Hello,

We build MIG/MAG welding cells for makers of seat frames and exhausts. We need a six-axis arc welding robot that comes complete with wire feeder, wire spool and torch, and would take 1,200 a year. On our present arms the torch cable catches on clamps and wears out early.

It should reach 1.4 m from the swivel axis to the wrist centre. It must carry 6 kg at the tool flange, torch included, with the centre of mass up to 100 mm ahead of the flange and 50 mm off its axis. Axis speeds from the floor up are 150, 160, 170, 340, 340 and 520°/s. We need ±150° of swing, ±180° of torch twist, and ±0.1 mm repeatability at the flange. The wrist and the 300 mm of arm behind it must pass between clamps 220 mm apart. A sideways knock of 40 N at the torch tip must make it give way and stop the robot. Ready to weld, with a full spool, it should stay under 200 kg.

It stands on four M16 floor bolts on a 300 mm square. The tool flange is ISO 9409-1-50-4-M6. Wire is 1.2 mm on 15 kg S300 spools, and welding current is 350 A at 60% duty. Our cabinet gives 200 V three-phase and feeds 2,750 W of motors in all. After a year unplugged the robot must still know its position. The hall has spatter and dust, at 5 to 40 °C.

We can pay about €13,000 per arm, without cabinet and welding source. The maker would be a general machine builder with its own machining, sheet metal, welding, moulding and paint shops. It would have the usual suppliers of forgings, extrusions, castings, springs, electronics, bearings, drives and heat treatment.

Regards

---

**What the arm has to hold**

The worst pose is the arm stretched level. The payload's centre then lies 312 mm from the bend axis (212 mm to the flange, plus 100) and 1.56 m from the shoulder. Reach fixes the links: 160 mm out to the shoulder, a 580 mm lower arm, then a 170 mm offset and a 650 mm forearm. That gives 160 + 580 + √(170² + 650²) = 1,412 mm.

**Fitting cable and motors through the 220 mm gap**

| Choice | Taken | Alternative at the brief's limits | Why it loses |
|---|---|---|---|
| Torch cable | Through the elbow, beside a one-sided forearm, into a hollow wrist | Outside the arm | Bent to five times its 21 mm diameter, a U-turn is 231 mm wide |
| J5 (bend) motor | Behind the wrist, with a belt | On the bend axis | Wrist face 44 + reducer 37 + adapter 8 + motor 90 = 179 mm; with 57 mm on the other side, 236 mm |
| Spool | On the swivel | On the elbow | 15.75 kg × 9.81 × 0.58 m = 90 N·m more on the shoulder |
| J3 (elbow) motor | On the elbow | At the shoulder, with a link | Saves only 5.8 kg × 9.81 × 0.58 m = 33 N·m, and adds a rod and bearings |
| Long links | Sand castings | Pressure die castings | Hollow arms with narrow openings need cores that a steel die can't withdraw |

The front of the arm is 57 mm wide on the near side and 139 mm on the far side, 196 mm in all. The feeder sits behind the elbow, so the torch cable is only about 1 m long.

**Six axes: what they need and what they get**

J1 to J3 have cycloidal reducers, which also carry the links on their own bearings. The wrist axes have lighter strain-wave units. Loads are static, from estimated masses: lower arm 20 kg, elbow 24, feeder and bracket 5, forearm 10, wrist 3.5.

| Axis | Motor, total ratio | Motor rpm needed / top | Load, N·m | Rated, N·m |
|---|---|---|---|---|
| J1 | 750 W, 120 | 3,000 / 5,000 | no gravity | 229 |
| J2 | 1,000 W, 121 | 3,227 / 4,000 | 462 | 600 |
| J3 | 600 W, 105 | 2,975 / 3,000 | 130 | 240 |
| J4 | 150 W, 81 | 4,587 / 6,000 | 25 | 27 |
| J5 | 150 W, 100 | 5,667 / 6,000 | 24 | 31 |
| J6 | 100 W, 50 | 4,333 / 6,000 | 3 | 6.4 |

J2: (20 × 0.29 + 29 × 0.60 + 10 × 0.96 + 3.5 × 1.40 + 6 × 1.56) × 9.81 = 462 N·m. J5: (3.5 × 0.15 + 6 × 0.312) × 9.81 = 23.5 N·m. J4, with the wrist bent square and both the payload and the forearm's 10 kg about 50 mm to one side of the roll axis: √(2.40² + 0.80²) × 9.81 = 25 N·m.

J4 and J6 each end in a spur gear pair, which leaves the centre free for the cable. J4 has a 64 mm bore and the tool flange 31.5 mm. Ground gears would hold backlash by accuracy, but the price speaks against them. The teeth are hobbed and induction-hardened instead, and each drive slides in its seat until 0.03 mm of backlash is left.

The lower arm is a box of about 140 × 59 mm with 8 mm walls and three windows in its far side. J2's full peak of 1,500 N·m at mid-length gives about 16 MPa.

**A torch that gives way**

The torch stands on a coned plate, pressed into a seat by a 270 N spring. It tilts over a rim of 27 mm radius, at 270 × 0.027 = 7.3 N·m. The tip is 271 mm ahead of that rim, so 27 N sideways is enough. Two limit switches in series open the stop circuit. Cone and face are hardened and ground, so that the torch returns to its place.

**Pieces and how 1,200 a year are made**

| Pieces | Material | Process | What it asks of the shape |
|---|---|---|---|
| Base, swivel | Ductile iron | Sand-cast, milled | Draft, cored rooms |
| Lower arm, elbow housing, forearm, belt cover, wrist body, connector box | Aluminium A356 | Sand-cast, most round cores, milled | Walls of 4 to 8 mm, faced seats |
| Drum nose | Aluminium A356 | Sand-cast, turned | Round, open both ways |
| Sheet covers, brackets, spool post and plate | Steel DC01, S235; wrist side cover aluminium 5052 | Laser, some folded | Flat blanks, straight bends |
| J4 and J6 gears, tool flange | 42CrMo4 | Turned, hobbed, hardened | Room for the hob to run out |
| Shock sensor plate and seat | 100Cr6 | Turned, hardened, ground | Short cones and faces |
| Liners, adapters, sensor base and housing | Aluminium 6061-T6 | Turned or milled | Round spigots |
| Motor covers, J6 hood | PC-ABS V0 | Injection-moulded | Draft, even walls |
| Torch stem, tip holder, neck, nozzle | Brass, copper | Turned; neck bent | Threads, round bores |
| Stem insulator, torch holder | Phenolic laminate | Turned | Plain rings |

Iron stays at the bottom, where no arm has to lift it. The cast links beyond the shoulder are aluminium, for the 200 kg limit and J2's load.

Motors, reducers, crossed roller bearings, seals, belt, feeder, gas valve and conduit ends are bought. Each axis motor has a brake and an absolute encoder. A 3.6 V cell keeps the six encoders counting: 8.5 Ah / 0.3 mA = 28,000 h.

**Cables that turn with the joints**

The harness lies in a loose turn on the base's floor, rises through J1 and loops past the shoulder and elbow on the far side. Welding current runs apart from it, on two 35 mm² cables. 350 A at 60% duty is 270 A rms, or 3.9 A/mm². The torch cable's strands lie loose round a core tube so that it can twist. The wire conduit hangs in a free loop, 2,125 mm long, to follow J2 and J3.

**Building and servicing**

The arm is built from the floor up: base and J1 reducer, swivel, lower arm, elbow, forearm, wrist. The J4 and J6 drives are assembled on the bench first. Sensor and feeder follow, then the harnesses, covers, torch and spool. The torch cable plugs in at both ends and is changed whole. An inline plug in the wrist's wires lets the belt come off. Pairs of 4 mm holes take a two-pin gauge to reset an axis at zero.

**Check against the brief**

- Reach 1.4 m: met, 1,412 mm.
- 6 kg payload: to be tested; static loads are within the ratings, but J4's by only 2 N·m on estimated masses.
- Axis speeds: within motor top speed on all six; loaded cycles to be tested. At full stretch J2 takes 462 × 2.79 / 0.8 = 1,610 W from a 1,000 W motor; under the loads above, J4 and J5 take about 210 and 200 W from 150 W motors. The short-time torque curves of all three must be checked first.
- Swing ±150°: met, ±170°. Torch twist ±180°: met, ±205°.
- Repeatability ±0.1 mm: to be tested.
- 220 mm gap: met, 196 mm.
- 40 N knock: to be tested; 27 N by calculation.
- Torch cable catching on clamps: not solved yet. Beside the forearm it lies open and bows 103 mm above the roll axis, over the forearm's 80 mm; it needs a guard.
- Under 200 kg: not shown yet; 155 kg of arm + an estimated 26 kg = 181 kg. Feeder, torch and spool holder must be weighed.
- Floor bolts, tool flange and spool: met, 18 mm holes on a 300 mm square, four M6 on 50 mm, 50 mm hub.
- 200 V and 2,750 W: met, exactly 2,750 W; the welding source feeds the feeder's motor.
- 350 A at 60%: heating to be tested.
- A year unplugged: met, about three years.
- Spatter, dust, 5 to 40 °C: to be tested.
- €13,000: not costed. Sand castings, unground teeth, flat laser blanks and catalogue drives serve it, but quotes must be gathered.

Still open:

- J3's motor has 25 rpm to spare, and J4 only 2 N·m over its static load. Seal friction and acceleration must be added; J4's ratio can rise to 105.
- With the wrist bent square, J4's backlash is 0.03 × 212 / 68 = 0.09 mm at the flange, almost half the ±0.1 mm band. The other axes' play must be added up; J4 may need a split, sprung pinion.
- J4 and J6 together can twist the torch cable by 360° over about 0.93 m. Its life needs a test.
- The wrist axes are limited by software only, without hard stops. A wrong zero could tear their cables, so stops must be added.
- The conduit's loop needs free space behind the swivel, and can touch the floor when the feeder is low. It needs a hanger, and the buyer must be asked about the space.

design.py (build123d, millimetres) builds the pieces and their assembly, and ends with product, the parts list, where each made piece names the folder of its shop programs. Its other words: bodies: what moves as one, the first standing still; joins: how the copies of a body hold; joints: a tree, each at 0 in the pose drawn; holds_by: the pair that keeps a setting, or hand, or load; stops: copies that meet at the end of a range; couples: gears, screws, belts and cables; followers: pushed along until they touch; springs: their two ends; cables: drawn only; order: each copy with the way it comes from, and how far; show: about six seconds of the product at work; stands: false if it is held, hung or bolted down; mounted: what a wall, door or bench holds; along: threaded on before the wire is fixed; yearly: how many are made in a year; spec: the ratings, loads, sizes and flows of such a product; turn: leaves its place by turning; drives: what moves each axis; tools: tool points with their payload; harnesses: wires and cables with their ends, holds and runs, cut to length. Part 1 of 7:

FILE: design.py
"""Six-axis arc welding robot with a hollow wrist, wire feeder, spool and torch."""
import copy
import functools
import math
from bisect import bisect
from collections import namedtuple
from itertools import accumulate

from build123d import *


CUT, KEEP = Mode.SUBTRACT, Mode.INTERSECT

# ISO 4762 screws, grade 12.9, set with threadlocker: pitch, tap drill, clearance hole, head, key, counterbore
Metric = namedtuple("Metric", "pitch drill clear head key bore")
METRIC = {3: Metric(0.5, 2.5, 3.4, 5.5, 2.5, 6.5), 4: Metric(0.7, 3.3, 4.5, 7, 3, 8), 5: Metric(0.8, 4.2, 5.5, 8.5, 4, 10),
          6: Metric(1, 5, 6.6, 10, 5, 11), 8: Metric(1.25, 6.8, 9, 13, 6, 15), 10: Metric(1.5, 8.5, 11, 16, 8, 18),
          12: Metric(1.75, 10.2, 13.5, 18, 10, 20), 16: Metric(2, 14, 17.5, 24, 14, 26)}
DRILL_POINT = 0.18  # height of a 140 degree point, in diameters


# ---------------------------------------------------------------- sketches and features
# In each link's frame the arm reaches toward -x, and the motors stand on the near side, -y.

def level(z, x=0, y=0):
    """Sketch plane (x, y), looking up."""
    return Plane((x, y, z), (1, 0, 0), (0, 0, 1))


def flank(y, x=0, z=0):
    """Sketch plane (x, z), looking to the near side."""
    return Plane((x, y, z), (1, 0, 0), (0, -1, 0))


def across(x, y=0, z=0):
    """Sketch plane (y, z), looking to the rear."""
    return Plane((x, y, z), (0, 1, 0), (1, 0, 0))


def over(plane):
    """The same plane, looking the other way."""
    return Plane(plane.origin, plane.x_dir, -plane.z_dir)


def polar(radius, angle, x=0, y=0):
    return x + radius * math.cos(math.radians(angle)), y + radius * math.sin(math.radians(angle))


def radial(plane, radius, angle, height=0):
    """A plane that looks outward from a round face about that plane's normal."""
    return Plane(plane.from_local_coords((*polar(radius, angle), height)), plane.z_dir, plane.from_local_coords(polar(1, angle)) - plane.origin)


def ring(circle, count, start=0):
    return [polar(circle / 2, start + 360 * k / count) for k in range(count)]


def corners(x0, x1, y0, y1, *radius):
    return [(x0, y0, *radius), (x1, y0, *radius), (x1, y1, *radius), (x0, y1, *radius)]


def outline(points):
    """A face through corners (x, y) or (x, y, radius)."""
    spots, turns = [Vector(p[0], p[1]) for p in points], []
    for k, point in enumerate(points):
        here = spots[k]
        back, ahead = (spots[k - 1] - here).normalized(), (spots[(k + 1) % len(spots)] - here).normalized()
        if len(point) > 2:
            half = math.acos(back.dot(ahead)) / 2
            leg, rise = point[2] / math.tan(half), point[2] / math.sin(half) - point[2]
            turns.append((here + back * leg, here + (back + ahead).normalized() * rise, here + ahead * leg))
        else:
            turns.append((here,))
    edges = []
    for turn, following in zip(turns, turns[1:] + turns[:1]):
        if len(turn) > 1:
            edges.append(Edge.make_three_point_arc(*turn))
        if (following[0] - turn[-1]).length > 1e-6:
            edges.append(Edge.make_line(turn[-1], following[0]))
    return Face(Wire(edges))


def wrapped(circles):
    """The face inside a band laid anticlockwise round circles (x, y, radius); a negative radius is a hollow."""
    angles = []
    for a, b in zip(circles, circles[1:] + circles[:1]):
        angles.append(math.degrees(math.atan2(b[1] - a[1], b[0] - a[0]) - math.acos((a[2] - b[2]) / math.dist(a[:2], b[:2]))))
    edges = []
    for k, (x, y, r) in enumerate(circles):
        come, go, (nx, ny, nr) = angles[k - 1], angles[k], circles[(k + 1) % len(circles)]
        sweep_angle = (go - come) % 360 if r > 0 else -((come - go) % 360)
        edges.append(Edge.make_three_point_arc(polar(r, come, x, y), polar(r, come + sweep_angle / 2, x, y), polar(r, go, x, y)))
        edges.append(Edge.make_line(polar(r, go, x, y), polar(nr, go, nx, ny)))
    return Face(Wire(edges))


def disc(diameter, x=0, y=0):
    return Face(Wire.make_circle(diameter / 2, level(0, x, y)))


def hexagon(flats):
    return outline(ring(flats / math.cos(math.pi / 6), 6))


def gear_outline(module, teeth, backlash=0.1, tip_over=0, arcs=1):
    """Involute spur teeth, 20 degrees, one of them on +x; each flank is so many arcs."""
    pitch, pressure = module * teeth / 2, math.radians(20)
    base, root, tip = pitch * math.cos(pressure), pitch - 1.25 * module, pitch + module + tip_over

    def half(r):
        roll = math.acos(min(base / r, 1))
        return math.degrees((math.pi * module / 2 - backlash) / (2 * pitch) + math.tan(pressure) - pressure - math.tan(roll) + roll)

    edges, radii = [], [pitch + (tip - pitch if k > 0 else pitch - root) * k / arcs for k in range(-arcs, arcs + 1)]
    for k in range(teeth):
        mid = 360 * k / teeth
        rising, falling = [polar(r, mid - half(r)) for r in radii], [polar(r, mid + half(r)) for r in radii[::-1]]
        up, down = [[Edge.make_three_point_arc(*side[2 * i:2 * i + 3]) for i in range(arcs)] for side in (rising, falling)]
        edges += [*up, Edge.make_line(rising[-1], falling[0]), *down, Edge.make_line(falling[-1], polar(root, mid + 360 / teeth - half(root)))]
    return Face(Wire(edges))


def meshed(teeth, mate_teeth, direction, mate_turn=0):
    """The turn that puts a gear in mesh with its mate, from which it lies in that direction."""
    return direction + 180 + 180 / teeth - (mate_turn - direction) * mate_teeth / teeth


def pad(face, plane, height, draft=0, edge=0, mode=Mode.ADD):
    """Extrudes a sketch from a plane, with draft, and with a radius on the far edge."""
    way = plane.z_dir * math.copysign(1, height)
    face = plane * face
    face = face if face.normal_at().dot(way) > 0 else -face
    solid = Solid.extrude_taper(face, way * abs(height), draft) if draft else Solid.extrude(face, way * abs(height))
    if edge:
        solid = solid.fillet(edge, solid.faces().sort_by(Axis((0, 0, 0), way))[-1].edges())
    add(solid, mode=mode)


def spun(profile):
    return Solid.revolve(Plane.XZ * outline(profile), 360, Axis.Z)


def turned(profile, plane=Plane.XY, mode=Mode.ADD):
    """Revolves corners (radius, height) about a plane's normal."""
    add(plane * spun(profile), mode=mode)


def bore(diameter, plane, depth, lead_in=0.5):
    """A seat sunk into a plane, with its lead-in chamfer."""
    r = diameter / 2
    turned([(0, 0), (r + lead_in, 0), (r, -lead_in), (r, -depth), (0, -depth)], plane, CUT)


def pin_hole(plane, size, depth):
    """A reamed blind hole, sunk into a plane."""
    pins(size, [(0, 0)], plane.offset(1), -depth - 1, CUT)


def pins(diameter, points, plane, height, mode=Mode.ADD):
    add([Solid.extrude(plane * disc(diameter, *p), plane.z_dir * height) for p in points], mode=mode)


def bosses(diameter, points, plane, depth, mode=Mode.ADD):
    """Cast bosses: their tops lie in the plane, and they widen by 2 degrees behind it."""
    foot = diameter / 2 + depth * math.tan(math.radians(2))
    add([plane * Solid.make_cone(foot, diameter / 2, depth, level(-depth, *p)) for p in points], mode=mode)


def lofted(sections, ruled=False, mode=Mode.ADD):
    add(Solid.make_loft([face.outer_wire() for face in sections], ruled), mode=mode)


Bend = namedtuple("Bend", "start end angle radius")
K_FACTOR = 0.38


def folded(flat, thickness, bends, plane=Plane.XY):
    """Folds a flat blank on the brake: what lies left of each bend line turns up."""
    sheet = Solid.extrude(flat, (0, 0, thickness))
    for bend in bends:
        along = (Vector(bend.end) - Vector(bend.start)).normalized()
        left, allowance = Vector(0, 0, 1).cross(along), math.radians(abs(bend.angle)) * (bend.radius + K_FACTOR * thickness)
        first = Plane(Vector(bend.start) - left * allowance / 2, z_dir=left)
        hinge = Axis(first.origin + Vector(0, 0, thickness + bend.radius), along) if bend.angle > 0 else Axis(first.origin - Vector(0, 0, bend.radius), -along)
        leg = sheet.split(first.offset(allowance), Keep.TOP).translate(-left * allowance).rotate(hinge, abs(bend.angle))
        sheet = sheet.split(first, Keep.BOTTOM)
        sheet = sheet.fuse(Solid.revolve(sheet.faces().sort_by(Axis(first.origin, left))[-1], abs(bend.angle), hinge), leg)
    add(plane * sheet)


class Screws:
    """A screw pattern. Its plane is the joint face and looks toward the heads; grip is the clamped thickness."""

    def __init__(self, size, length, grip, points, plane=Plane.XY, flip=False, sunk=0, washer=0):
        self.size, self.length, self.grip, self.sunk, self.washer, self.metric = size, length, grip, sunk, washer, METRIC[size]
        self.points = [(x, -y) for x, y in points] if flip else points
        self.plane = over(plane) if flip else plane
        self.thread_depth = math.ceil(length - grip - washer + 1.5 * self.metric.pitch)
        self.drill_depth = math.ceil(self.thread_depth + 2 * self.metric.pitch)

    def on(self, plane):
        """The same pattern in another piece's frame."""
        other = copy.copy(self)
        other.plane = plane
        return other

    def spots(self, height=0):
        return [self.plane.location * Pos(x, y, height) for x, y in self.points]

    def heads(self):
        return self.spots(self.grip + self.washer)

    def tap(self):
        r, core, end = self.size / 2, self.metric.drill / 2, self.drill_depth
        hole = spun([(0, 0.01), (r, 0.01), (r, -self.thread_depth), (core, -self.thread_depth), (core, -end), (0, -end - 2 * core * DRILL_POINT)])
        add([spot * hole for spot in self.spots()], mode=CUT)

    def clear(self):
        pins(self.metric.clear, self.points, self.plane, self.grip, CUT)
        if self.sunk:
            pins(self.metric.bore, self.points, self.plane.offset(self.grip), self.sunk, CUT)

    def threads(self):
        return [{"male": False, "d": self.size, "pitch": self.metric.pitch, "from": list(a.position), "to": list(b.position)}
                for a, b in zip(self.spots(), self.spots(-self.thread_depth))]


# ---------------------------------------------------------------- sculpted bodies

def cross_section(x, y0, y1, z0, z1, n, mid, slope, side):
    """The outline across X at x: y0 to y1 wide at height mid, z0 to z1 high. n: 2 an ellipse, 3 full, 6 nearly square; (above, below) if they differ. Both halves lean in from mid by slope, the draft."""
    y, half, edges = (y0 + y1) / 2, (y1 - y0) / 2, []
    for high, power in zip((z1 - mid, z0 - mid), n if isinstance(n, tuple) else (n, n)):
        if abs(high) < 1e-6:
            edges.append(Edge.make_line((x, y1, mid), (x, y0, mid)))
            continue
        lean = min(slope * abs(high), 0.6 * half)
        turns = [k * math.pi / 400 for k in range(401)]
        rise = [abs(math.sin(t)) ** (2 / power) if 0 < k < 400 else 0 for k, t in enumerate(turns)]
        fine = [Vector(x, y + (half - lean * r) * math.copysign(abs(math.cos(t)) ** (2 / power), math.cos(t)), mid + high * r) for t, r in zip(turns, rise)]
        run = [0, *accumulate((b - a).length for a, b in zip(fine, fine[1:]))]
        spots = [(bisect(run, s := run[-1] * k / 12) - 1, s) for k in range(1, 12)]
        points = [fine[0], *(fine[i] + (fine[i + 1] - fine[i]) * ((s - run[i]) / (run[i + 1] - run[i])) for i, s in spots), fine[-1]]
        ways = [Vector(0, -lean, way * high).normalized() * (run[-1] / 12) for way in (1, -1)]
        edges.append(Edge.make_spline(points, ways, parameters=list(range(13)), scale=False))
    return Wire([edges[side < 0], Edge.make_line((x, y0, mid), (x, y1, mid))] if side else edges)


def rounded(s, depth, how):
    """Rows that close the end s over depth: a "dome", a barrel about "y" or "z" (which narrows at its tip, for draft), or "flat" with an edge of that radius."""
    x, y0, y1, z0, z1, n, mid = s
    y, out = (y0 + y1) / 2, []
    for f in (0.12, 0.2, 0.3, 0.4, 0.5, 0.6, 0.7, 0.8, 0.87, 0.93, 0.97, 0.99, 1):
        fy, fz = {"dome": (f, f), "y": (1, f), "z": (f, 1 - (1 - f) ** 4 * 1.3), "flat": (1, 1)}[how]
        edge = abs(depth) * (1 - f) * (how == "flat")
        out.append((x + depth * (1 - math.sqrt(1 - f * f)), y + (y0 - y) * fy + edge, y + (y1 - y) * fy - edge, mid + (z0 - mid) * fz + edge, mid + (z1 - mid) * fz - edge, n, mid))
    return out


def even(rows):
    """Rows at even steps, on curves that pass through the given ones and never overshoot them: a loft through uneven sections bulges."""
    flat = [(*r[:5], *(r[5] if isinstance(r[5], tuple) else (r[5], r[5])), r[6]) for r in rows]
    steps = [math.hypot(b[0] - a[0], max(abs(v - u) for u, v in zip(a[1:5], b[1:5]))) for a, b in zip(flat, flat[1:])]
    rates = [[(v - u) / h for u, v in zip(a, b)] for a, b, h in zip(flat, flat[1:], steps)]
    slopes = [rates[0], *([2 * p * q / (p + q) if p * q > 0 else 0 for p, q in zip(a, b)] for a, b in zip(rates, rates[1:])), rates[-1]]
    out, count = [], min(max(round(sum(steps) / 15), 20), 40)
    for i in range(count):
        s, k = i * sum(steps) / (count - 1), 0
        while k < len(steps) - 1 and s > steps[k]:
            s, k = s - steps[k], k + 1
        t, h = s / steps[k], steps[k]
        r = [(1 + 2 * t) * (1 - t) ** 2 * a + t * (1 - t) ** 2 * h * p + t * t * (3 - 2 * t) * b + t * t * (t - 1) * h * q for a, b, p, q in zip(flat[k], flat[k + 1], slopes[k], slopes[k + 1])]
        out.append((*r[:5], (r[5], r[6]), r[7]))
    return out


def laid(rows, wall, start, end, past):
    rows = [(*r[:5], r[5] if len(r) > 5 else 2.5, r[6] if len(r) > 6 else (r[3] + r[4]) / 2) for r in rows]
    if wall:
        slope = lambda k, i: (rows[min(k + 1, len(rows) - 1)][i] - rows[max(k - 1, 0)][i]) / (rows[min(k + 1, len(rows) - 1)][0] - rows[max(k - 1, 0)][0])
        rows = [(r[0], *(r[i] + wall * math.hypot(1, slope(k, i)) * (1 if i % 2 else -1) for i in range(1, 5)), *r[5:]) for k, r in enumerate(rows)]
    for way, how in ((1, start), (-1, end)):
        first, rest = (rows[0], rows[1:]) if way > 0 else (rows[-1], rows[-2::-1])
        first = (first[0] + way * (wall if how else -past * bool(wall)), *first[1:])
        rows = ((rounded(first, way * max(how[0] - wall, 1), how[1]) if how else [first]) + rest)[::way]
    return even(rows)


def body(rows, wall=0.0, start=None, end=None, side=0, past=1.0, draft=1.5, at=Plane.XY):
    """A smooth solid along X through rows (x, y0, y1, z0, z1, n, mid); n and mid may be left off; mid = z0 (a flat bottom) is for solid bodies with square or dome ends only.
    start, end: (depth, "dome", "y", "z" or "flat") closes that end inside the first or last x, round or with an edge radius, and the next row lies further in than depth; None cuts it square and leaves it open.
    With wall: the room inside, which runs past an open end. side: 1 or -1 gives only what lies above or below mid; a room then reaches 1 past it, so that a half shell is the one less the other. at: where X, Y and Z lie."""
    rows = [(*r[:6], r[6] - side * bool(wall)) for r in laid(rows, wall, start, end, past)]
    near = [(rows[max(k - 1, 0)], rows[min(k + 1, len(rows) - 1)]) for k in range(len(rows))]
    steep = [min(math.hypot(1, max(abs(b[1] - a[1]), abs(b[2] - a[2])) / (b[0] - a[0])), 4) for a, b in near]
    return Solid.make_loft([at * cross_section(*r, math.tan(math.radians(draft)) * s, side) for r, s in zip(rows, steep)])


# ---------------------------------------------------------------- axes
SHOULDER_OUT, SHOULDER_UP, LOWER_ARM, ELBOW_UP, FOREARM, FLANGE_OUT = 160, 430, 580, 170, 650, 212
J1_POSE, J2_POSE, J3_POSE, J5_POSE = 70, 3, -20, -55
J1_RANGE, J2_RANGE, J4_RANGE, J5_RANGE, J6_RANGE = (-170, 170), (-155, 90), (-155, 155), (-135, 135), (-205, 205)
J3_RANGE = (-80, 140)

BASE = Rot(0, 0, J1_POSE)
SWIVEL = Location()
ARM = Pos(-SHOULDER_OUT, 0, SHOULDER_UP) * Rot(0, J2_POSE, 0)
ELBOW = ARM * Pos(0, 0, LOWER_ARM) * Rot(0, J3_POSE, 0) * Pos(0, 0, ELBOW_UP)
WRIST = ELBOW * Pos(-FOREARM, 0, 0) * Rot(0, J5_POSE, 0)
TOOL = WRIST * over(across(-FLANGE_OUT)).location

# ---------------------------------------------------------------- drives
# A motor in the open has sealed round sockets, IP67; the two under covers have Micro-Fit ones.
Sockets = namedtuple("Sockets", "power encoder out side length mouths")
MAIN_SOCKETS, SMALL_SOCKETS = Sockets("M17 6", "M12 8", 12, 11, 22, (17, 12)), Sockets("M12 power 6", "M12 8", 10, 9.5, 16, (12, 12))
COVERED_SOCKETS = Sockets("Micro-Fit 2x3", "Micro-Fit 2x4", 4.2, 7.2, 10, (10.2, 13.2))
Servo = namedtuple("Servo", "frame length flange pilot circle screw shaft reach sockets")
J1_SERVO = Servo(100, 150, 10, 80, 115, 6, 16, 28, MAIN_SOCKETS)
J2_SERVO = Servo(130, 132, 12, 110, 145, 8, 19, 35, MAIN_SOCKETS)
J3_SERVO = Servo(130, 122, 12, 110, 145, 8, 16, 35, MAIN_SOCKETS)
J4_SERVO = Servo(60, 90, 6, 50, 70, 4, 8, 28, SMALL_SOCKETS)
J5_SERVO = Servo(60, 90, 6, 50, 70, 4, 8, 18, COVERED_SOCKETS)
J6_SERVO = Servo(40, 98, 5, 30, 46, 3, 8, 22, COVERED_SOCKETS)
HUB_FLOOR = 2  # a shaft screw clamps it against the end of a wrist motor's shaft
PILOT_HEIGHT = 3

# Two-stage cycloidal reducers; the output face is z = 0, and the case's flange seats at z = -seat.
# No motor closes the back of J1's, so it has a floor under its cranks and a lip seal at each end.
Cycloid = namedtuple("Cycloid", "body flange length seat rim output pin_circle pin throw crank module sun planet hole floor", defaults=[0])
J1_GEAR = Cycloid(190, 222, 70, 40, 20, 176, 172, 6, 1.5, 55, 1.25, 56, 32, 62, floor=3)
J2_GEAR = Cycloid(150, 183, 64, 38, 18, 136, 132, 5, 1.2, 36, 1, 18, 54, 33)
J3_GEAR = Cycloid(110, 133, 64, 36, 16, 100, 98, 4, 0.9, 27, 1, 15, 39, 27)
RING_PINS, DISC_WIDTH, DISC_LEVELS, PLANET_LEVEL, PLANET_WIDTH = 40, 10, (-40, -50.5), -12, 8
J1_CENTRE_TEETH, J1_PINION_TEETH, J1_MOTOR_ANGLE, J1_CRANK_ANGLE = 105, 20, -45, 30
J1_MOTOR_AT = polar(J1_GEAR.module * (J1_CENTRE_TEETH + J1_PINION_TEETH) / 2, J1_MOTOR_ANGLE)

# Strain-wave units; they seat on z = 0 and the output looks up.
Wave = namedtuple("Wave", "flange rim body length output spigot ratio")
J4_WAVE, J6_WAVE = Wave(79, 8, 62, 37, 38, 48, 50), Wave(58, 6, 44, 28, 32, 36, 30)
J5_WAVE, J5_WAVE_DEPTH, J5_INPUT_END, J5_BORE = Wave(84, 7, 64, 22, 54, 64, 100), 28.5, 35.5, 19
J4_MODULE, J4_PINION_TEETH, J4_GEAR_TEETH, J4_LOBE_ANGLE = 2, 42, 68, 205
J6_MODULE, J6_PINION_TEETH, J6_GEAR_TEETH = 1.25, 48, 80
LOBE_AT = polar(J4_MODULE * (J4_PINION_TEETH + J4_GEAR_TEETH) / 2, J4_LOBE_ANGLE)
J6_DROP = J6_MODULE * (J6_PINION_TEETH + J6_GEAR_TEETH) / 2
# The J4 and J6 drives slide in their seats toward their gears; each is set to 0.03 of backlash, and clamped by its four screws.
TOOTH_THINNING, MESH_TRAVEL = 0.015, 0.2
J4_SEAT_ENDS = ring(2 * MESH_TRAVEL, 2, -J4_LOBE_ANGLE)
BELT_PITCH, BELT_TEETH, BELT_WIDTH, PULLEY_TEETH, BELT_RISE = 5, 136, 10, 24, 4.3
BELT_SPAN, PULLEY_RADIUS = BELT_PITCH * (BELT_TEETH - PULLEY_TEETH) / 2, BELT_PITCH * PULLEY_TEETH / (2 * math.pi)
J5_MOTOR_AT = polar(BELT_SPAN, BELT_RISE, -FOREARM)
Roller = namedtuple("Roller", "bore outer width pitch")
J4_BEARING, J6_BEARING = Roller(80, 165, 22, 124), Roller(35, 95, 15, 66)
FIT, WIDE_FIT = 0.04, 0.1  # play of a small and a large spigot; joint faces that hold grease take liquid gasket
PRESS, WIDE_PRESS = 0.04, 0.09  # interference of a small and a large tube

# ---------------------------------------------------------------- base
FOOT, FOOT_THICK, FOOT_HOLES, FOOT_HOLE = 350, 20, 300, 18  # four M16 floor bolts on a 300 square
FEET, FOOT_SPOT = corners(-FOOT_HOLES / 2, FOOT_HOLES / 2, -FOOT_HOLES / 2, FOOT_HOLES / 2), 34
FOOT_PAD, FOOT_RELIEF, DRAINS = 48, 4, ring(150, 6, 45)
BASE_TOP, WAIST, J1_FACE, TUNNEL_END = 180, 240, 186, 180
J1_SEAT = J1_FACE - J1_GEAR.seat
BOX_END, BOX_HALF, BOX_LOW, BOX_TOP, BOX_WALL = 325, 112, 12, 140, 6
BOARD_AT, BOARD_SIZE, BOARD_THICK = (254, -66, 28), (60, 44), 1.6
BOX_CLIP_AT, BOX_WELD_CLIP_AT, BATTERY_AT = (222, -34, 46), (222, 32, 46), (254, 88, 28)
SHEET = 2
PANEL_MID, PANEL_THICK = 76, 4
POWER_SOCKET_AT, SIGNAL_SOCKET_AT, WELD_SOCKET_AT, GAS_INLET_AT = (0, 0), (-60, 18), (50, -13), (-60, -22)
WELD_TERMINAL = over(flank(-6, 0, -38))  # the stud behind the weld socket
J1_STOP_RADIUS, J1_STOP_ANGLE = 138, 135  # a buffer under the swivel meets a rib of the base at 171.7 degrees each way

# ---------------------------------------------------------------- swivel
SWIVEL_LOW, SWIVEL_FLOOR, J1_MOTOR_FACE, DRUM_TOP, CHEEK_TOP, CHEEK_NEAR = 183, 222, 238, 280, 316, -132
EAR, EAR_NEAR, EAR_FAR, J2_FACE = 105, -90, -25, -12
J2_SEAT, J2_MOTOR_FACE, J2_MOTOR_PAD = J2_FACE - J2_GEAR.seat, EAR_NEAR - 6, 190
J1_LINER, J1_LINER_BORE, J1_LINER_TOP, J1_LINER_LENGTH = 54, 49, 218, 104
GEAR_ROOM, GEAR_ROOM_TOP, PINION_HOLE, PINION_FLOOR, PINION_SCREW_HOLE = 138, 204, 34, 189.5, 10
POST_AT, POST_SEAT, POST_THICK, POST_HALF, POST_PAD = (70, 266), -136, 10, 27, corners(26, 110, 222, 304, 6)
SPACER, SPACER_HALF = 50, 36  # it sets the spool clear of the J3 motor when the arm leans back
EYE_AT, J1_PORT_RADIUS, J1_PORT_HEIGHT = (142, -70, 276), 123, 195

# ---------------------------------------------------------------- lower arm
J3_FACE, ARM_PARTING, ARM_WALL, ARM_BACK = 22, 40, 8, 86
J2_HUB, J2_WEB, J2_CAP_SEAT, J3_HUB, J3_WEB = 156, 22, 62, 126, 18
# height, front, rear, near, far, fullness, parting
ARM_ROWS = [(z, *sizes, 7, ARM_PARTING) for z, *sizes in [
    (0, -70, 70, -8, 56), (70, -62, 82, -4, 60), (140, -47, 93, 17, 74), (210, -32, 106, 23, 81), (300, -27, 113, 23, 82),
    (400, -27, 113, 23, 82), (470, -35, 103, 23, 82), (525, -47, 82, 23, 82), (580, -56, 56, 23, 82)]]
ARM_PLANE = Plane((0, 0, 0), (0, 0, 1), (0, 1, 0))
ARM_RIBS, ARM_WINDOWS, HARNESS_X = (215, 385), ((135, 195), (240, 360), (405, 465)), 42
COVER_SEAT = corners(HARNESS_X - 57, HARNESS_X + 57, 200, 400, 12)
ARM_PADS = [[(26, 448, 8), (52, 394, 8), (88, 402, 8), (84, 478, 8)], [(12, 138, 8), (76, 128, 8), (84, 200, 8), (36, 204, 8)]]
J3_BUFFER_AT, J3_BUFFER_HEIGHT = (-48, ARM_PARTING, 478), 22

# ---------------------------------------------------------------- elbow
DRUM, DRUM_FRONT, DRUM_REAR, DRUM_BORE, DRUM_MOUTH, DRUM_CAP = 224, -160, -62, 184, 106, 109
LOBE, LOBE_FRONT, LOBE_FACE, LOBE_BORE = 112, -143, -56, 92
ELBOW_NEAR, ELBOW_FAR, ELBOW_PAD, ELBOW_END = -55, 12, -92, 76
J3_SEAT = J3_FACE - J3_GEAR.seat
NOSE_FLANGE, NOSE_LENGTH, J4_BEARING_SEAT, ROOT_FACE = 10, 45, -165, -207
J4_GEAR_SEAT, J4_GEAR_LENGTH, J4_FACE_WIDTH = J4_BEARING_SEAT + J4_BEARING.width, 24, 12
SPINDLE, SPINDLE_LENGTH, J4_BORE, J4_LINER = 110, J4_BEARING_SEAT - ROOT_FACE, 71, 70
ADAPTER_FLANGE, J4_ADAPTER_SPIGOT, J6_ADAPTER_SPIGOT = 8, 6, 4
J4_INNER_SEAL, J4_INNER_SEAL_WIDTH = 85, 8
J4_PINION_LENGTH = 33
ELBOW_CLIP_AT, ELBOW_WELD_CLIP_AT = (80, -18), (80, 24)
BRACKET_THICK, FEEDER_END, ROLL, ROLL_X, WIRE = 6, 232, 30, (90, 140), 1.2
FEEDER_SEAT, BRACKET_EDGE, GUSSET_FRONT, GUSSET_REAR = ELBOW_PAD + BRACKET_THICK, -56, 61, 202
GAS_PORT_AT = (58, -28)
POWER_PIN, PIN_NOSE, PIN_GROOVE, PIN_GROOVE_WIDTH = 16, 14, 11, 2.8  # the plugs at both ends of the torch cable

# ---------------------------------------------------------------- forearm and wrist
BEAM_RIM, BEAM_INNER, BEAM_WALL, TIP, J5_SEAT, J5_MOTOR_FACE = 100, 49, 5, 100, 66, 97
BEAM_PLANE = flank(BEAM_RIM)
# along, underside, top, depth from the cover's joint, the cover's fullness
BEAM_ROWS = [(-650, -42, 42, 49, 3.5), (-600, -39, 44, 50, 4), (-530, -29, 54, 50, 4.5), (-490, -24, 60, 63, 5), (-420, -23, 68, 99, 5),
             (-385, -32, 72, 102, 5), (-345, -49, 75, 102, 5), (-290, -57, 78, 70, 5), (-214, -57, 80, 64, 5)]
COVER_HEIGHT, COVER_WALL = 38, 4
MOTOR_SEAT, MOTOR_SEAT_RISE = 13, 1.5  # three faced seats hold the J5 motor's plate square to the belt
MOTOR_ROOM = 2.5  # the cored wall is relieved so far round the J5 motor's end
ROOT, ROOT_WALL, ROOT_BORE, PLUG_SPOT = 130, 22, 66, 26
WIRE_WINDOW = corners(-276, -234, -2, 9, 5)  # it passes the wrist wires and their plugs, but no finger
WRIST_NEAR, WRIST_FAR, WRIST_HUB, WRIST_HALF, CHANNEL_FLOOR = 28, 46, 94, 41, 38
J5_FACE = J5_SEAT - J5_WAVE.length
RING, RING_TAIL, RING_FRONT, RING_REAR, J6_LOBE, J6_LOBE_CORNER, J6_LOBE_FRONT, J6_LOBE_FACE = 114, 101, -203, -162, 72, 20, -199, -154
J6_BEARING_SEAT, J6_LOBE_BORE, J6_LOBE_FLOOR = -170, 65, -196
J6_COVER_THICK, J6_COVER_SPIGOT, J6_FACE_WIDTH = 4, 6, 8
FLANGE, FLANGE_BORE, FLANGE_CIRCLE, FLANGE_DOWEL, FLANGE_PILOT = 63, 31.5, 50, 6, 3.5  # tool flange to ISO 9409-1-50-4-M6
J6_GEAR_ROOM, RING_BORE, WRIST_WELL, GREASE_WINDOW, GREASE_WINDOW_AT = 105, 44, 52, 20, -42
J6_COVER_BORE, J6_SEAL = 70, (80, 8)
FLANGE_LENGTH = FLANGE_OUT + J6_BEARING_SEAT - J6_BEARING.width
HOOD_LENGTH, HOOD_WALL, CAP_LENGTH, CAP_WALL = 112, 2.5, 34, 3

# ---------------------------------------------------------------- torch and spool
SENSOR, SENSOR_BASE, SENSOR_SHOULDER, SENSOR_NOSE, SENSOR_END = 86, 12, 24, 64, 41
HOLDER, HOLDER_SHOULDER, HOLDER_TIP, HOLDER_END = 72, 56, 48, 112
SENSOR_TRAVEL, SENSOR_TILT = 7, 7
SENSOR_BORE, SEAT_RING, WOBBLE_AT, WOBBLE_THICK, WOBBLE_NECK = 60, 58, 24, 10, 39
SENSOR_HOLE, SENSOR_MOUTH, SPRING_POCKET, SPRING_SEAT, SPRING_TOP = 33, 44, 40, 2, 30  # they let the torch tilt by SENSOR_TILT
BUSH_BACK, COLLAR, COLLAR_AT, COLLAR_END = 32, 57, SENSOR_END + SENSOR_TRAVEL, 54  # the stem insulator's
STEM, SHANK, SHANK_BORE, STEM_BACK, STEM_FRONT, STEM_THREAD, BOND = 34, 30, 26, 42, 96, 30, 0.1
# The cable stays flexible right through the wrist: its jacket ends just behind the wobble plate, and its crimp lies ahead of it, in the stem
JACKET_END, CRIMP_AT, CRIMP_LENGTH = 21, 41, 20
NIPPLE, NIPPLE_BACK, NIPPLE_SEAT, NIPPLE_NOSE_AT, NIPPLE_SEAL_AT, NIPPLE_END = 8.6, 49, 63, 74, 79.5, 83
CLOCK_PIN, CLOCK_BALL, CLOCK_PIN_AT, CLOCK_PIN_DEPTH, CLOCK_ANGLE = 5, 6, 24, 8, 225
INDEX_PIN, INDEX_LENGTH, INDEX_DEPTH, INDEX_POINTS = 3, 10, 6, ring(22, 2)  # they key the neck to the stem
NECK_FLANGE, NECK_FLANGE_END, NECK_NUT_AT, NECK_NUT_END = 27.5, 102, 86, 106
NECK, NECK_WALL, NECK_START, NECK_STRAIGHT, NECK_RADIUS, NECK_BEND, NECK_END, NECK_THREAD = 16, 3.5, 87, 56, 100, 42, 36, 14
NECK_RISE = polar(NECK_RADIUS, NECK_BEND)
NECK_TIP = Pos(0, NECK_RADIUS - NECK_RISE[0], NECK_START + NECK_STRAIGHT + NECK_RISE[1]) * Rot(-NECK_BEND, 0, 0) * Pos(0, 0, NECK_END)
NOZZLE = TOOL * NECK_TIP
SWITCH_AT, SWITCH_ANGLES, SWITCH_END, PLUNGER = 25, (135, 315), 62, 10
LEAD_HOLE, LEAD_HOLE_AT, LEAD_ANGLE = 7, 58, 15  # the switches' leads leave the stem here
SPOOL_AT, SPOOL, SPOOL_WIDTH, SPOOL_BORE, DRIVE_PIN_AT = (77, 534), 300, 103, 50.5, polar(44.5, 200)  # EN ISO 544 spool S300, with its smallest bore
DRIVE_HOLE, KNOB_THREAD = 10, 8
PLATE_THICK, GUARD_RADIUS, GUARD_THICK, GUARD_WIDTH, GUARD_FROM, GUARD_TO = 3, 157, 1.5, 118, 42, 210
GUARD_DROP, TAIL_RADIUS, TAIL_BEND, TAIL_LENGTH = 48, 128, 60, 120  # past GUARD_TO the guard leaves the spool, and runs out under it in a tangent tail
GUIDE_ANGLE, GUIDE_REACH, GUIDE_SIDE, GUIDE_WIDTH, GUIDE_HEIGHT = 52, 232, -112, 96, 74
REEL = flank(POST_SEAT - SPACER - POST_THICK, *SPOOL_AT).location
HUB_AT, SPOOL_SEAT, HUB_END, BRAKE_DISC, BRAKE_SPRING, JOURNAL = 6, 26, 112, 4, 26, 20
JOURNAL_END, HUB_WASHER, HUB_NUT, KNOB_BOSS = 107, 2.5, 13, 8
HUB_END_PLAY = 1  # under the washer, for the acetal hub to grow when warm; the brake's spring holds the hub on its collar
Coil = namedtuple("Coil", "outer wire coils free fitted")
SENSOR_SPRING, SPOOL_SPRING = Coil(39, 3.5, 2.5, 48, SPRING_TOP - SPRING_SEAT), Coil(25, 2.5, 4, 43, BRAKE_SPRING)  # 270 and 150 N as fitted
SLEEVE_STRAIGHT, SLEEVE_RADIUS, SLEEVE_BEND = 50, 275, 48

# ---------------------------------------------------------------- where the drives sit in their links
J1_PLANE = level(J1_FACE)
J1_CARRIER_PLANE = J1_PLANE.rotated((0, 0, J1_CRANK_ANGLE))
J2_PLANE = over(flank(J2_FACE, -SHOULDER_OUT, SHOULDER_UP))
J3_PLANE = over(flank(J3_FACE, 0, -ELBOW_UP))
J2_HUB_PLANE, J3_HUB_PLANE = over(flank(J2_FACE)), over(flank(J3_FACE, 0, LOWER_ARM))
J1_MOTOR_PLANE = Plane((*J1_MOTOR_AT, J1_MOTOR_FACE), polar(1, J1_MOTOR_ANGLE + 90), (0, 0, -1))
J2_MOTOR_PLANE, J3_MOTOR_PLANE = J2_PLANE.offset(J2_MOTOR_FACE - J2_FACE), J3_PLANE.offset(ELBOW_NEAR - J3_FACE)
NOSE_PLANE, LOBE_PLANE = over(across(DRUM_FRONT)), over(across(LOBE_FACE, *LOBE_AT))
J5_PLANE, J5_MOTOR_PLANE = flank(J5_SEAT, -FOREARM), over(flank(J5_MOTOR_FACE, *J5_MOTOR_AT))
J6_LOBE_PLANE = over(across(J6_LOBE_FACE, 0, -J6_DROP))
FEEDER_MOTOR_PLANE = over(across(90, -62, 26)).rotated((0, 18, 0))
ON_ADAPTER = Plane((0, 0, -ADAPTER_FLANGE), (0, -1, 0), (0, 0, 1))  # a wrist motor on its adapter, sockets upward

# ---------------------------------------------------------------- screw patterns
CARRIER_ANGLES = [side + step for side in (90, 270) for step in (-39, -13, 13, 39)]
J1_CASE_SCREWS = Screws(8, 35, J1_GEAR.rim, ring(206, 12, 15), level(J1_SEAT))
J1_CARRIER_SCREWS = Screws(10, 40, 25, [polar(78, a) for a in (220, 240, 330, 30, 60, 90, 120, 150)], J1_CARRIER_PLANE, sunk=30)
JACKING_THREADS = Screws(8, 38, 0, [polar(78, 135), polar(78, 345)], J1_CARRIER_PLANE, flip=True)  # they push the swivel off its pilot
J1_MOTOR_SCREWS = Screws(6, 20, J1_SERVO.flange, ring(J1_SERVO.circle, 4, 45), over(J1_MOTOR_PLANE))
J2_CASE_SCREWS = Screws(8, 35, J2_GEAR.rim, ring(167, 12, 15), J2_PLANE.offset(-J2_GEAR.seat))
J2_CARRIER_SCREWS = Screws(10, 40, J2_WEB, [polar(51, a) for a in CARRIER_ANGLES], J2_HUB_PLANE, washer=2)
J2_MOTOR_SCREWS = Screws(8, 20, J2_SERVO.flange, ring(J2_SERVO.circle, 4, 45), over(J2_MOTOR_PLANE))
J3_CASE_SCREWS = Screws(6, 30, J3_GEAR.rim, ring(122, 12), J3_PLANE.offset(-J3_GEAR.seat))
J3_CARRIER_SCREWS = Screws(8, 30, J3_WEB, [polar(38, a) for a in CARRIER_ANGLES], J3_HUB_PLANE, washer=1.6)
J3_MOTOR_SCREWS = Screws(8, 25, J3_SERVO.flange, ring(J3_SERVO.circle, 4, 45), over(J3_MOTOR_PLANE))
Dowel = namedtuple("Dowel", "size length at")
J2_DOWEL, J3_DOWEL = Dowel(8, 20, (0, 60)), Dowel(6, 12, (0, 44))  # they clock the lower arm on its carriers
CAP_SCREWS = Screws(4, 35, CAP_LENGTH - 8, ring(114, 4, 22.5))
BOX_SCREWS = Screws(6, 20, 9, corners(-80, 80, 44, 104), across(TUNNEL_END))
PANEL_SCREWS = Screws(4, 14, PANEL_THICK, corners(-103, 103, -55, 55) + [(0, -55), (0, 55)], across(BOX_END, 0, PANEL_MID))
LID_SCREWS = Screws(4, 12, SHEET, corners(-48, 48, -98, 98), level(BOX_TOP, 254))
BOARD_SCREWS = Screws(3, 8, BOARD_THICK, corners(-25, 25, -17, 17), Plane(BOARD_AT))
SWIVEL_COVER_SCREWS = Screws(4, 10, SHEET, [polar(118, a) for a in (55, 117, 140)], level(DRUM_TOP))
POST_SCREWS = Screws(12, 75, SPACER + POST_THICK, [(0, -22), (0, 22)], flank(POST_SEAT, *POST_AT))
J2_CAP_SCREWS = Screws(4, 10, SHEET, ring(140, 4, 45), over(flank(J2_CAP_SEAT)))
J3_CAP_SCREWS = Screws(4, 10, SHEET, ring(110, 4, 45), over(flank(ARM_BACK, 0, LOWER_ARM)))
ARM_COVER_SCREWS = Screws(4, 10, SHEET, [(x, z) for x in (-48, 48) for z in (-85, 0, 85)], over(flank(ARM_BACK, HARNESS_X, 300)))
PAD_SCREWS = Screws(10, 16, 0, [(70, 414), (21, 367)], flank(19))  # they blank the accessory threads
LOW_PAD_SCREWS = Screws(10, 18, 0, [(54, 180), (6, 200)], flank(15))
PAD_HOLES = Screws(4, 5, 0, [(42, 443), (58, 449), (76, 452), (78, 437), (58, 426)], PAD_SCREWS.plane)
LOW_PAD_HOLES = Screws(4, 5, 0, [(65, 166), (45, 155)], LOW_PAD_SCREWS.plane)
HUB_RECESS, HUB_RECESS_DEPTH = 44, 4
J2_DRAIN, J3_DRAIN = [Screws(10, web - 6, 0, [(0, 0)], plane.offset(web - HUB_RECESS_DEPTH)) for plane, web in ((J2_HUB_PLANE, J2_WEB), (J3_HUB_PLANE, J3_WEB))]
DRUM_DRAINS = Screws(10, 10, 0, [polar(72, 135), polar(72, 275)], across(DRUM_REAR))
NOSE_SCREWS = Screws(6, 20, NOSE_FLANGE, ring(202, 8, 22.5), NOSE_PLANE)
J4_BEARING_SCREWS = Screws(5, 25, 16, ring(148, 10), across(J4_BEARING_SEAT), sunk=6)
J4_GEAR_SCREWS = Screws(5, 55, J4_BEARING.width + J4_GEAR_LENGTH, ring(97, 5), across(J4_BEARING_SEAT))
ROOT_SCREWS = Screws(5, 100, J4_GEAR_SCREWS.grip + SPINDLE_LENGTH, ring(97, 5, 36), across(ROOT_FACE))
J4_ADAPTER_SCREWS = Screws(4, 16, ADAPTER_FLANGE, ring(101, 4), over(LOBE_PLANE))
J4_WAVE_SCREWS = Screws(4, 16, J4_WAVE.rim, ring(71, 8, 22.5), level(J4_ADAPTER_SPIGOT))
J4_PINION_SCREWS = Screws(5, 16, 9, ring(26, 6))
J4_MOTOR_SCREWS = Screws(4, 14, J4_SERVO.flange, ring(J4_SERVO.circle, 4, 45), over(ON_ADAPTER))
J5_WAVE_SCREWS = Screws(3, 14, J5_WAVE.rim, ring(74, 12), J5_PLANE)
J5_OUTPUT_SCREWS = Screws(3, 12, J5_FACE - CHANNEL_FLOOR, ring(40, 12, 15), flank(J5_FACE))
J5_PULLEY_SCREWS = Screws(3, 16, 12, ring(25.5, 6))
J5_MOTOR_SCREWS = Screws(4, 10, J5_SERVO.flange, ring(J5_SERVO.circle, 4, 45), over(J5_MOTOR_PLANE))
MOTOR_PLATE_SCREWS = Screws(4, 12, 4, [(-42, 34), (40, 38), (30, -44)], flank(J5_MOTOR_FACE, *J5_MOTOR_AT), flip=True)
BELT_COVER_POINTS = [(-693, 0), (-585, -30), (-585, 38), (-425, -16), (-470, 55), (-305, 71), (-290, -50), (-222, 0)]
BELT_COVER_SCREWS = Screws(4, 20, 12, BELT_COVER_POINTS, BEAM_PLANE, flip=True, sunk=1.5)
STANDOFF_POINTS, BEAM_CLIP_AT = [(-596, 10), (-440, 46)], (-272, 42)
STANDOFFS = Screws(4, 7, 0, STANDOFF_POINTS, flank(J5_MOTOR_FACE), flip=True)
WRIST_COVER_SCREWS = Screws(4, 8, 1.5, [(37, 0), (-47, 33), (-47, -33), (-110, 33), (-110, -33)], flank(WRIST_NEAR))
J6_BEARING_SCREWS = Screws(4, 18, 10.5, ring(83, 8, 22.5), over(across(J6_BEARING_SEAT)), sunk=4.5)
FLANGE_SCREWS = Screws(4, 20, 13, ring(45, 4, 22.5), level(-FLANGE_LENGTH), sunk=FLANGE_LENGTH - 13)
J6_ADAPTER_SCREWS = Screws(4, 12, 3.5, corners(-26, 26, -26, 26), over(J6_LOBE_PLANE), sunk=4.5)
J6_WAVE_SCREWS = Screws(3, 12, J6_WAVE.rim, ring(51, 4), level(J6_ADAPTER_SPIGOT))
J6_PINION_SCREWS = Screws(4, 10, 5, ring(22, 6), sunk=4)
J6_MOTOR_SCREWS = Screws(3, 10, J6_SERVO.flange, ring(J6_SERVO.circle, 4, 45), over(ON_ADAPTER))
GAITER_LENGTH, GAITER_WALL, GAITER_BUSH = 76, 2.5, 6
GAITER_SCREWS = Screws(4, 10, 3, [polar(41.5, 135), polar(41.5, 225)])
HOOD_SCREWS = Screws(3, 8, HOOD_WALL, [(0, -14), (0, 14)], over(level(-J6_SERVO.length)))
TOOL_SCREWS = Screws(6, 16, 5.5, ring(FLANGE_CIRCLE, 4), sunk=8.5)
DOWEL_AT, DOWEL_DEPTH = polar(FLANGE_CIRCLE / 2, 45), 7
SWITCH_THREADS = Screws(4, COLLAR_END - COLLAR_AT, 0, [polar(SWITCH_AT, a) for a in SWITCH_ANGLES], level(COLLAR_END))
NIPPLE_SCREW = Screws(6, 10, 0, [(0, 0)], radial(Plane.XY, STEM / 2, 0, 68))
DRIVE_PIN_THREAD = Screws(KNOB_THREAD, SPOOL_SEAT - HUB_AT + 1, 0, [DRIVE_PIN_AT], level(SPOOL_SEAT))
SENSOR_SCREWS = Screws(4, 16, 9, ring(74, 4, 45), level(SENSOR_BASE), sunk=20)
BRACKET_SCREWS = Screws(8, 20, BRACKET_THICK, [(-44, -36), (-44, -4), (52, -36), (52, -4)], level(ELBOW_PAD))  # feeder pad: four M8
FEEDER_SCREWS = Screws(6, 18, BRACKET_THICK, [(100, -28), (100, 4), (205, -28), (205, 4)], level(FEEDER_SEAT), flip=True)
FEEDER_BODY_SCREWS = Screws(5, 16, 8, [(34, -25), (176, -25)], flank(-18))
STRAIGHTENER_SCREWS = Screws(5, 16, 8, [(198, -7), (212, -7)], flank(-18))
GEARBOX_SCREWS = Screws(5, 80, 75, [(100, -22), (130, -24)], flank(-26))
FEEDER_MOTOR_SCREWS = Screws(5, 100, 94, [(-22, 0), (22, 0)], FEEDER_MOTOR_PLANE, sunk=48)
PLATE_SCREWS = Screws(6, 12, PLATE_THICK, [(0, -80), (0, -140)])
POWER_PINS = [(x, y) for y in range(-27, 28, 6) for x in range(-9, 10, 6)]
SOCKET_HOLES = [(POWER_SOCKET_AT, corners(-16, 16, -42, 42)), (SIGNAL_SOCKET_AT, corners(-14, 14, -14, 14)),
                (WELD_SOCKET_AT, [(-19, 0), (19, 0)]), (GAS_INLET_AT, [(-13, 0), (13, 0)])]
SOCKET_SCREWS = Screws(3, 8, 4, [(y + u, z + v) for (y, z), holes in SOCKET_HOLES for u, v in holes], level(PANEL_THICK))
VALVE_AT, VALVE_AXIS, VALVE_HALF, VALVE_COIL, VALVE_COIL_AT, VALVE_COIL_LENGTH, VALVE_TUBE = (155, -121), 15, 16, 33, 14, 26, 10
VALVE_SCREWS = Screws(4, 10, 4, [(-10, 17), (10, 17)])
GUSSET_VALVE_SCREWS = VALVE_SCREWS.on(level(BRACKET_THICK, *VALVE_AT))
PORT_THREAD, PORT_DEPTH, FITTING_LENGTH, ELBOW_RISE = 10, 7, 18, 10  # M10 x 1
VALVE_INLET, VALVE_OUTLET = over(across(-VALVE_HALF, 0, VALVE_AXIS)), across(VALVE_HALF, 0, VALVE_AXIS)

# Harness clips: the screw is on the plane's origin, and the bundle runs along its x.
Clip = namedtuple("Clip", "bundle width offset band screw")
MAIN_CLIP, WELD_CLIP, ARM_CLIP, BRANCH_CLIP = Clip(17, 15, 18, 2, 6), Clip(20, 15, 18, 2, 6), Clip(14, 15, 17, 2, 6), Clip(7, 10, 11, 1, 4)
SMALL_CLIP, FINE_CLIP, BATTERY_CLIP = Clip(8, 8, 10, 1, 4), Clip(6, 8, 9, 1, 4), Clip(26, 12, 18, 1, 4)
BOX_CLIP, BOX_WELD_CLIP = [Screws(6, 12, MAIN_CLIP.band, [(0, 0)], Plane(at)) for at in (BOX_CLIP_AT, BOX_WELD_CLIP_AT)]
SWIVEL_CLIP, SWIVEL_WELD_CLIP = [Screws(6, 12, MAIN_CLIP.band, [(0, 0)], Plane((x, 101, DRUM_TOP), (0, side, 0), (0, 0, 1))) for x, side in ((0, 1), (18, -1))]
CHEEK_CLIPS = [Screws(4, 8, BRANCH_CLIP.band, [(0, 0)], level(CHEEK_TOP, x, y).rotated((0, 0, turn))) for x, y, turn in ((131, -62, -90), (-10, -126.5, 180))]
ARM_CLIPS = Screws(6, 12, ARM_CLIP.band, [(z, HARNESS_X - 16) for z in ARM_RIBS], ARM_PLANE.offset(ARM_BACK))
COVER_CLIPS = Screws(6, 12, WELD_CLIP.band, [(along, -WELD_CLIP.offset) for along in (-80, 80)], Plane((0, 0, 0), (0, 1, 0), (0, 0, -1)))

ELBOW_CLIP, ELBOW_WELD_CLIP = [Screws(6, 10, MAIN_CLIP.band, [(0, 0)], Plane((LOBE_FACE, *at), (0, -1, 0), (1, 0, 0))) for at in (ELBOW_CLIP_AT, ELBOW_WELD_CLIP_AT)]
BEAM_CLIP = Screws(4, 8, SMALL_CLIP.band, [BEAM_CLIP_AT], flank(J5_MOTOR_FACE), flip=True)
WRIST_CLIP = Screws(4, 6, SMALL_CLIP.band, [(-62, -5)], flank(CHANNEL_FLOOR))
HOSE_CLIP = Screws(4, 6, FINE_CLIP.band, [(0, 0)], level(BRACKET_THICK, 92, -96))
BATTERY_SCREW = Screws(4, 6, BATTERY_CLIP.band, [(0, 0)], Plane(BATTERY_AT, (-1, 0, 0), (0, 0, 1)))

# Studs of earth points, buffers, grease nipples and the eye that lifts the swivel at assembly
BOX_EARTH = Screws(5, 8, 0, [(0, 0)], level(BOARD_AT[2], 282, 22))
ARM_EARTH = Screws(5, 8, 0, [(ARM_RIBS[1] - 16, HARNESS_X - 22)], ARM_PLANE.offset(ARM_BACK))
J1_BUFFER = Screws(16, 20, 0, [polar(J1_STOP_RADIUS, J1_STOP_ANGLE)], level(SWIVEL_LOW), flip=True)
# The lower arm meets the J2 buffers end on, 2 degrees past each limit, and the rear J3 buffer likewise
J2_BUFFER, J2_REAR_BUFFER = [Screws(10, 14, 0, [(0, 0)], plane) for plane in (radial(flank(44, -166, 256), 0, 143), level(DRUM_TOP + 8, 100, 46))]
J3_REAR_BUFFER = Screws(8, 12, 0, [(0, 0)], radial(flank(44, -53, -76), 0, -15))
J3_BUFFER = Screws(8, 12, 0, [(0, 0)], over(across(*J3_BUFFER_AT)))
# A lug under the elbow drum meets the front J3 buffer flat on, just past the limit
J3_LUG, J3_LUG_DEPTH, J3_OVERRUN = 32, 24, 2
ELBOW_AT_STOP = Pos(0, 0, LOWER_ARM) * Rot(0, J3_RANGE[0] - J3_OVERRUN, 0) * Pos(0, 0, ELBOW_UP)
J3_LUG_PLANE = over(Plane(ELBOW_AT_STOP.inverse() * J3_BUFFER.plane.offset(J3_BUFFER_HEIGHT).location))
EYE = Screws(8, 13, 0, [(0, 0)], across(*EYE_AT))
# Four M12 eye bolts sling the whole robot, and come out once it stands; the rear pair turns clear of the cable tunnel
TRANSPORT_THREADS = Screws(12, 18, 0, [(x, side * y) for x, y in ((-150, 105), (105, 150)) for side in (-1, 1)], level(FOOT_THICK))
J1_NIPPLE, J1_DRAIN = [Screws(size, length, 0, [(0, 0)], radial(Plane.XY, J1_PORT_RADIUS, angle, J1_PORT_HEIGHT)) for size, length, angle in ((6, 5, 40), (10, 10, 105))]
J1_PASSAGE = J1_PORT_RADIUS - GEAR_ROOM / 2 + 2
J2_NIPPLE = Screws(6, 5, 0, [(-SHOULDER_OUT, J2_FACE - J2_GEAR.length - 1)], level(SHOULDER_UP + EAR + 2))
J3_NIPPLE = Screws(6, 5, 0, [(J3_FACE - J3_GEAR.length - 3, -ELBOW_UP)], across(ELBOW_END))
J4_NIPPLE = Screws(6, 5, 0, [(-126, LOBE_AT[1])], flank(LOBE_AT[0] - LOBE / 2))
KNOB_STUD = Screws(8, 12, 0, [(0, 0)], level(58, 206))
BEAM_PLUG = Screws(12, 11, 0, [(-556, 8)], flank(BEAM_INNER + 4))
J4_VENT = Screws(5, 8, 0, [(0, 0)], radial(across(0), DRUM / 2, 117, -78))
RIM_PLUGS = [Screws(5, 5, 0, [(0, 0)], radial(Plane.XY, DRUM / 2, angle, NOSE_FLANGE / 2)) for angle in (186, 192)]  # they blank the threads of the J4 zero gauge
J6_INLET, J6_DRAIN = Screws(5, 14, 0, [(-180, -54)], flank(-J6_LOBE / 2)), Screws(5, 4, 0, [(0, 0)], radial(across(0), RING / 2 + 1, 150, -188))

# Zero holes, one on each side of a joint: a two-pin gauge enters both only when the axis stands at zero, and its encoder is then reset
ZERO_HOLE = 4, 5
BASE_ZEROS = [radial(Plane.XY, WAIST / 2 + 0.4, 70, BASE_TOP - 7)]
SWIVEL_ZEROS = [radial(Plane.XY, WAIST / 2 + 0.8, 70, SWIVEL_LOW + 8), across(EAR + 1 - SHOULDER_OUT, EAR_FAR - 8, SHOULDER_UP)]
ARM_ZEROS = [across(J2_HUB / 2 - 2, J2_FACE + 4), across(J3_HUB / 2 - 1, J3_FACE + 6, LOWER_ARM)]
ELBOW_ZEROS, NOSE_ZEROS = [across(ELBOW_END, ELBOW_FAR - 8, -ELBOW_UP)], [radial(Plane.XY, DRUM / 2, 180, NOSE_FLANGE / 2)]
FOREARM_ZEROS = [flank(-ROOT / 2, ROOT_FACE - 9), level(TIP / 2 - 0.3, -FOREARM, J5_SEAT + 4)]
WRIST_ZEROS = [level(WRIST_HUB / 2 - 0.3, 0, CHANNEL_FLOOR - 2), radial(across(0), RING / 2 - 2, 212, -181)]
SENSOR_ZEROS = [radial(Plane.XY, SENSOR / 2, -200, SENSOR_BASE / 2)]


# ---------------------------------------------------------------- castings: outer body, cored room, machined piece

def zero_holes(planes):
    for plane in planes:
        pin_hole(plane, *ZERO_HOLE)


@functools.cache
def base_body():
    with BuildPart() as base:
        pad(outline(corners(-FOOT / 2, FOOT / 2, -FOOT / 2, FOOT / 2, 25)), level(FOOT_RELIEF), FOOT_THICK - FOOT_RELIEF, draft=2, edge=3)
        for foot in FEET:
            pad(disc(FOOT_PAD, *foot), level(FOOT_RELIEF), -FOOT_RELIEF, draft=3)
        turned([(0, 10), (160, 10), (159, FOOT_THICK - 1), (151, FOOT_THICK + 5, 10), (148, 105, 40), (WAIST / 2 + 2, 148, 40),
                (WAIST / 2, BASE_TOP), (0, BASE_TOP)])
        pad(outline(corners(60, TUNNEL_END + 30, -98, 98, 14)), level(FOOT_RELIEF), 119, draft=2, edge=10)  # cable tunnel
        pad(outline(corners(-120, 120, -1, 140)), across(TUNNEL_END), 50, mode=CUT)
        pad(outline(corners(112, J1_STOP_RADIUS + 9, -8.5, 8.5, 4)), level(90).rotated((0, 0, J1_STOP_ANGLE + 180)), BASE_TOP - 90, draft=1)  # J1 stop rib
    return base.part


@functools.cache
def base_room():
    with BuildPart() as room:
        turned([(0, 12), (141, 12, 8), (139, 98, 20), (122, 118, 8), (92, 118), (92, J1_SEAT + 3), (109, J1_SEAT + 3),
                (109, BASE_TOP + 10), (0, BASE_TOP + 10)])
        pad(outline(corners(-68, 68, 24, 108, 14)), across(90), TUNNEL_END - 80)
    return room.part


def make_base():
    with BuildPart() as base:
        add(base_body())
        add(base_room(), mode=CUT)
        bore(J1_GEAR.flange + 2, level(BASE_TOP), BASE_TOP - J1_SEAT)
        bore(J1_GEAR.body, level(J1_SEAT), 30)
        pins(FOOT_HOLE, FEET, level(0), FOOT_THICK, CUT)
        pins(METRIC[8].clear, DRAINS, level(0), FOOT_THICK, CUT)
        pins(FOOT_SPOT, FEET, level(FOOT_THICK - 2), 2, CUT)  # spot faces
        for screws in (J1_CASE_SCREWS, BOX_SCREWS, TRANSPORT_THREADS):
            screws.tap()
        zero_holes(BASE_ZEROS)
    return base.part


@functools.cache
def connector_box_body():
    with BuildPart() as box:
        pad(outline(corners(-BOX_HALF, BOX_HALF, BOX_LOW, BOX_TOP + 3, 10)), across(BOX_END), TUNNEL_END - BOX_END, draft=1)
        pad(outline(corners(TUNNEL_END, BOX_END, -BOX_HALF, BOX_HALF)), level(BOX_TOP), 5, mode=CUT)
    return box.part
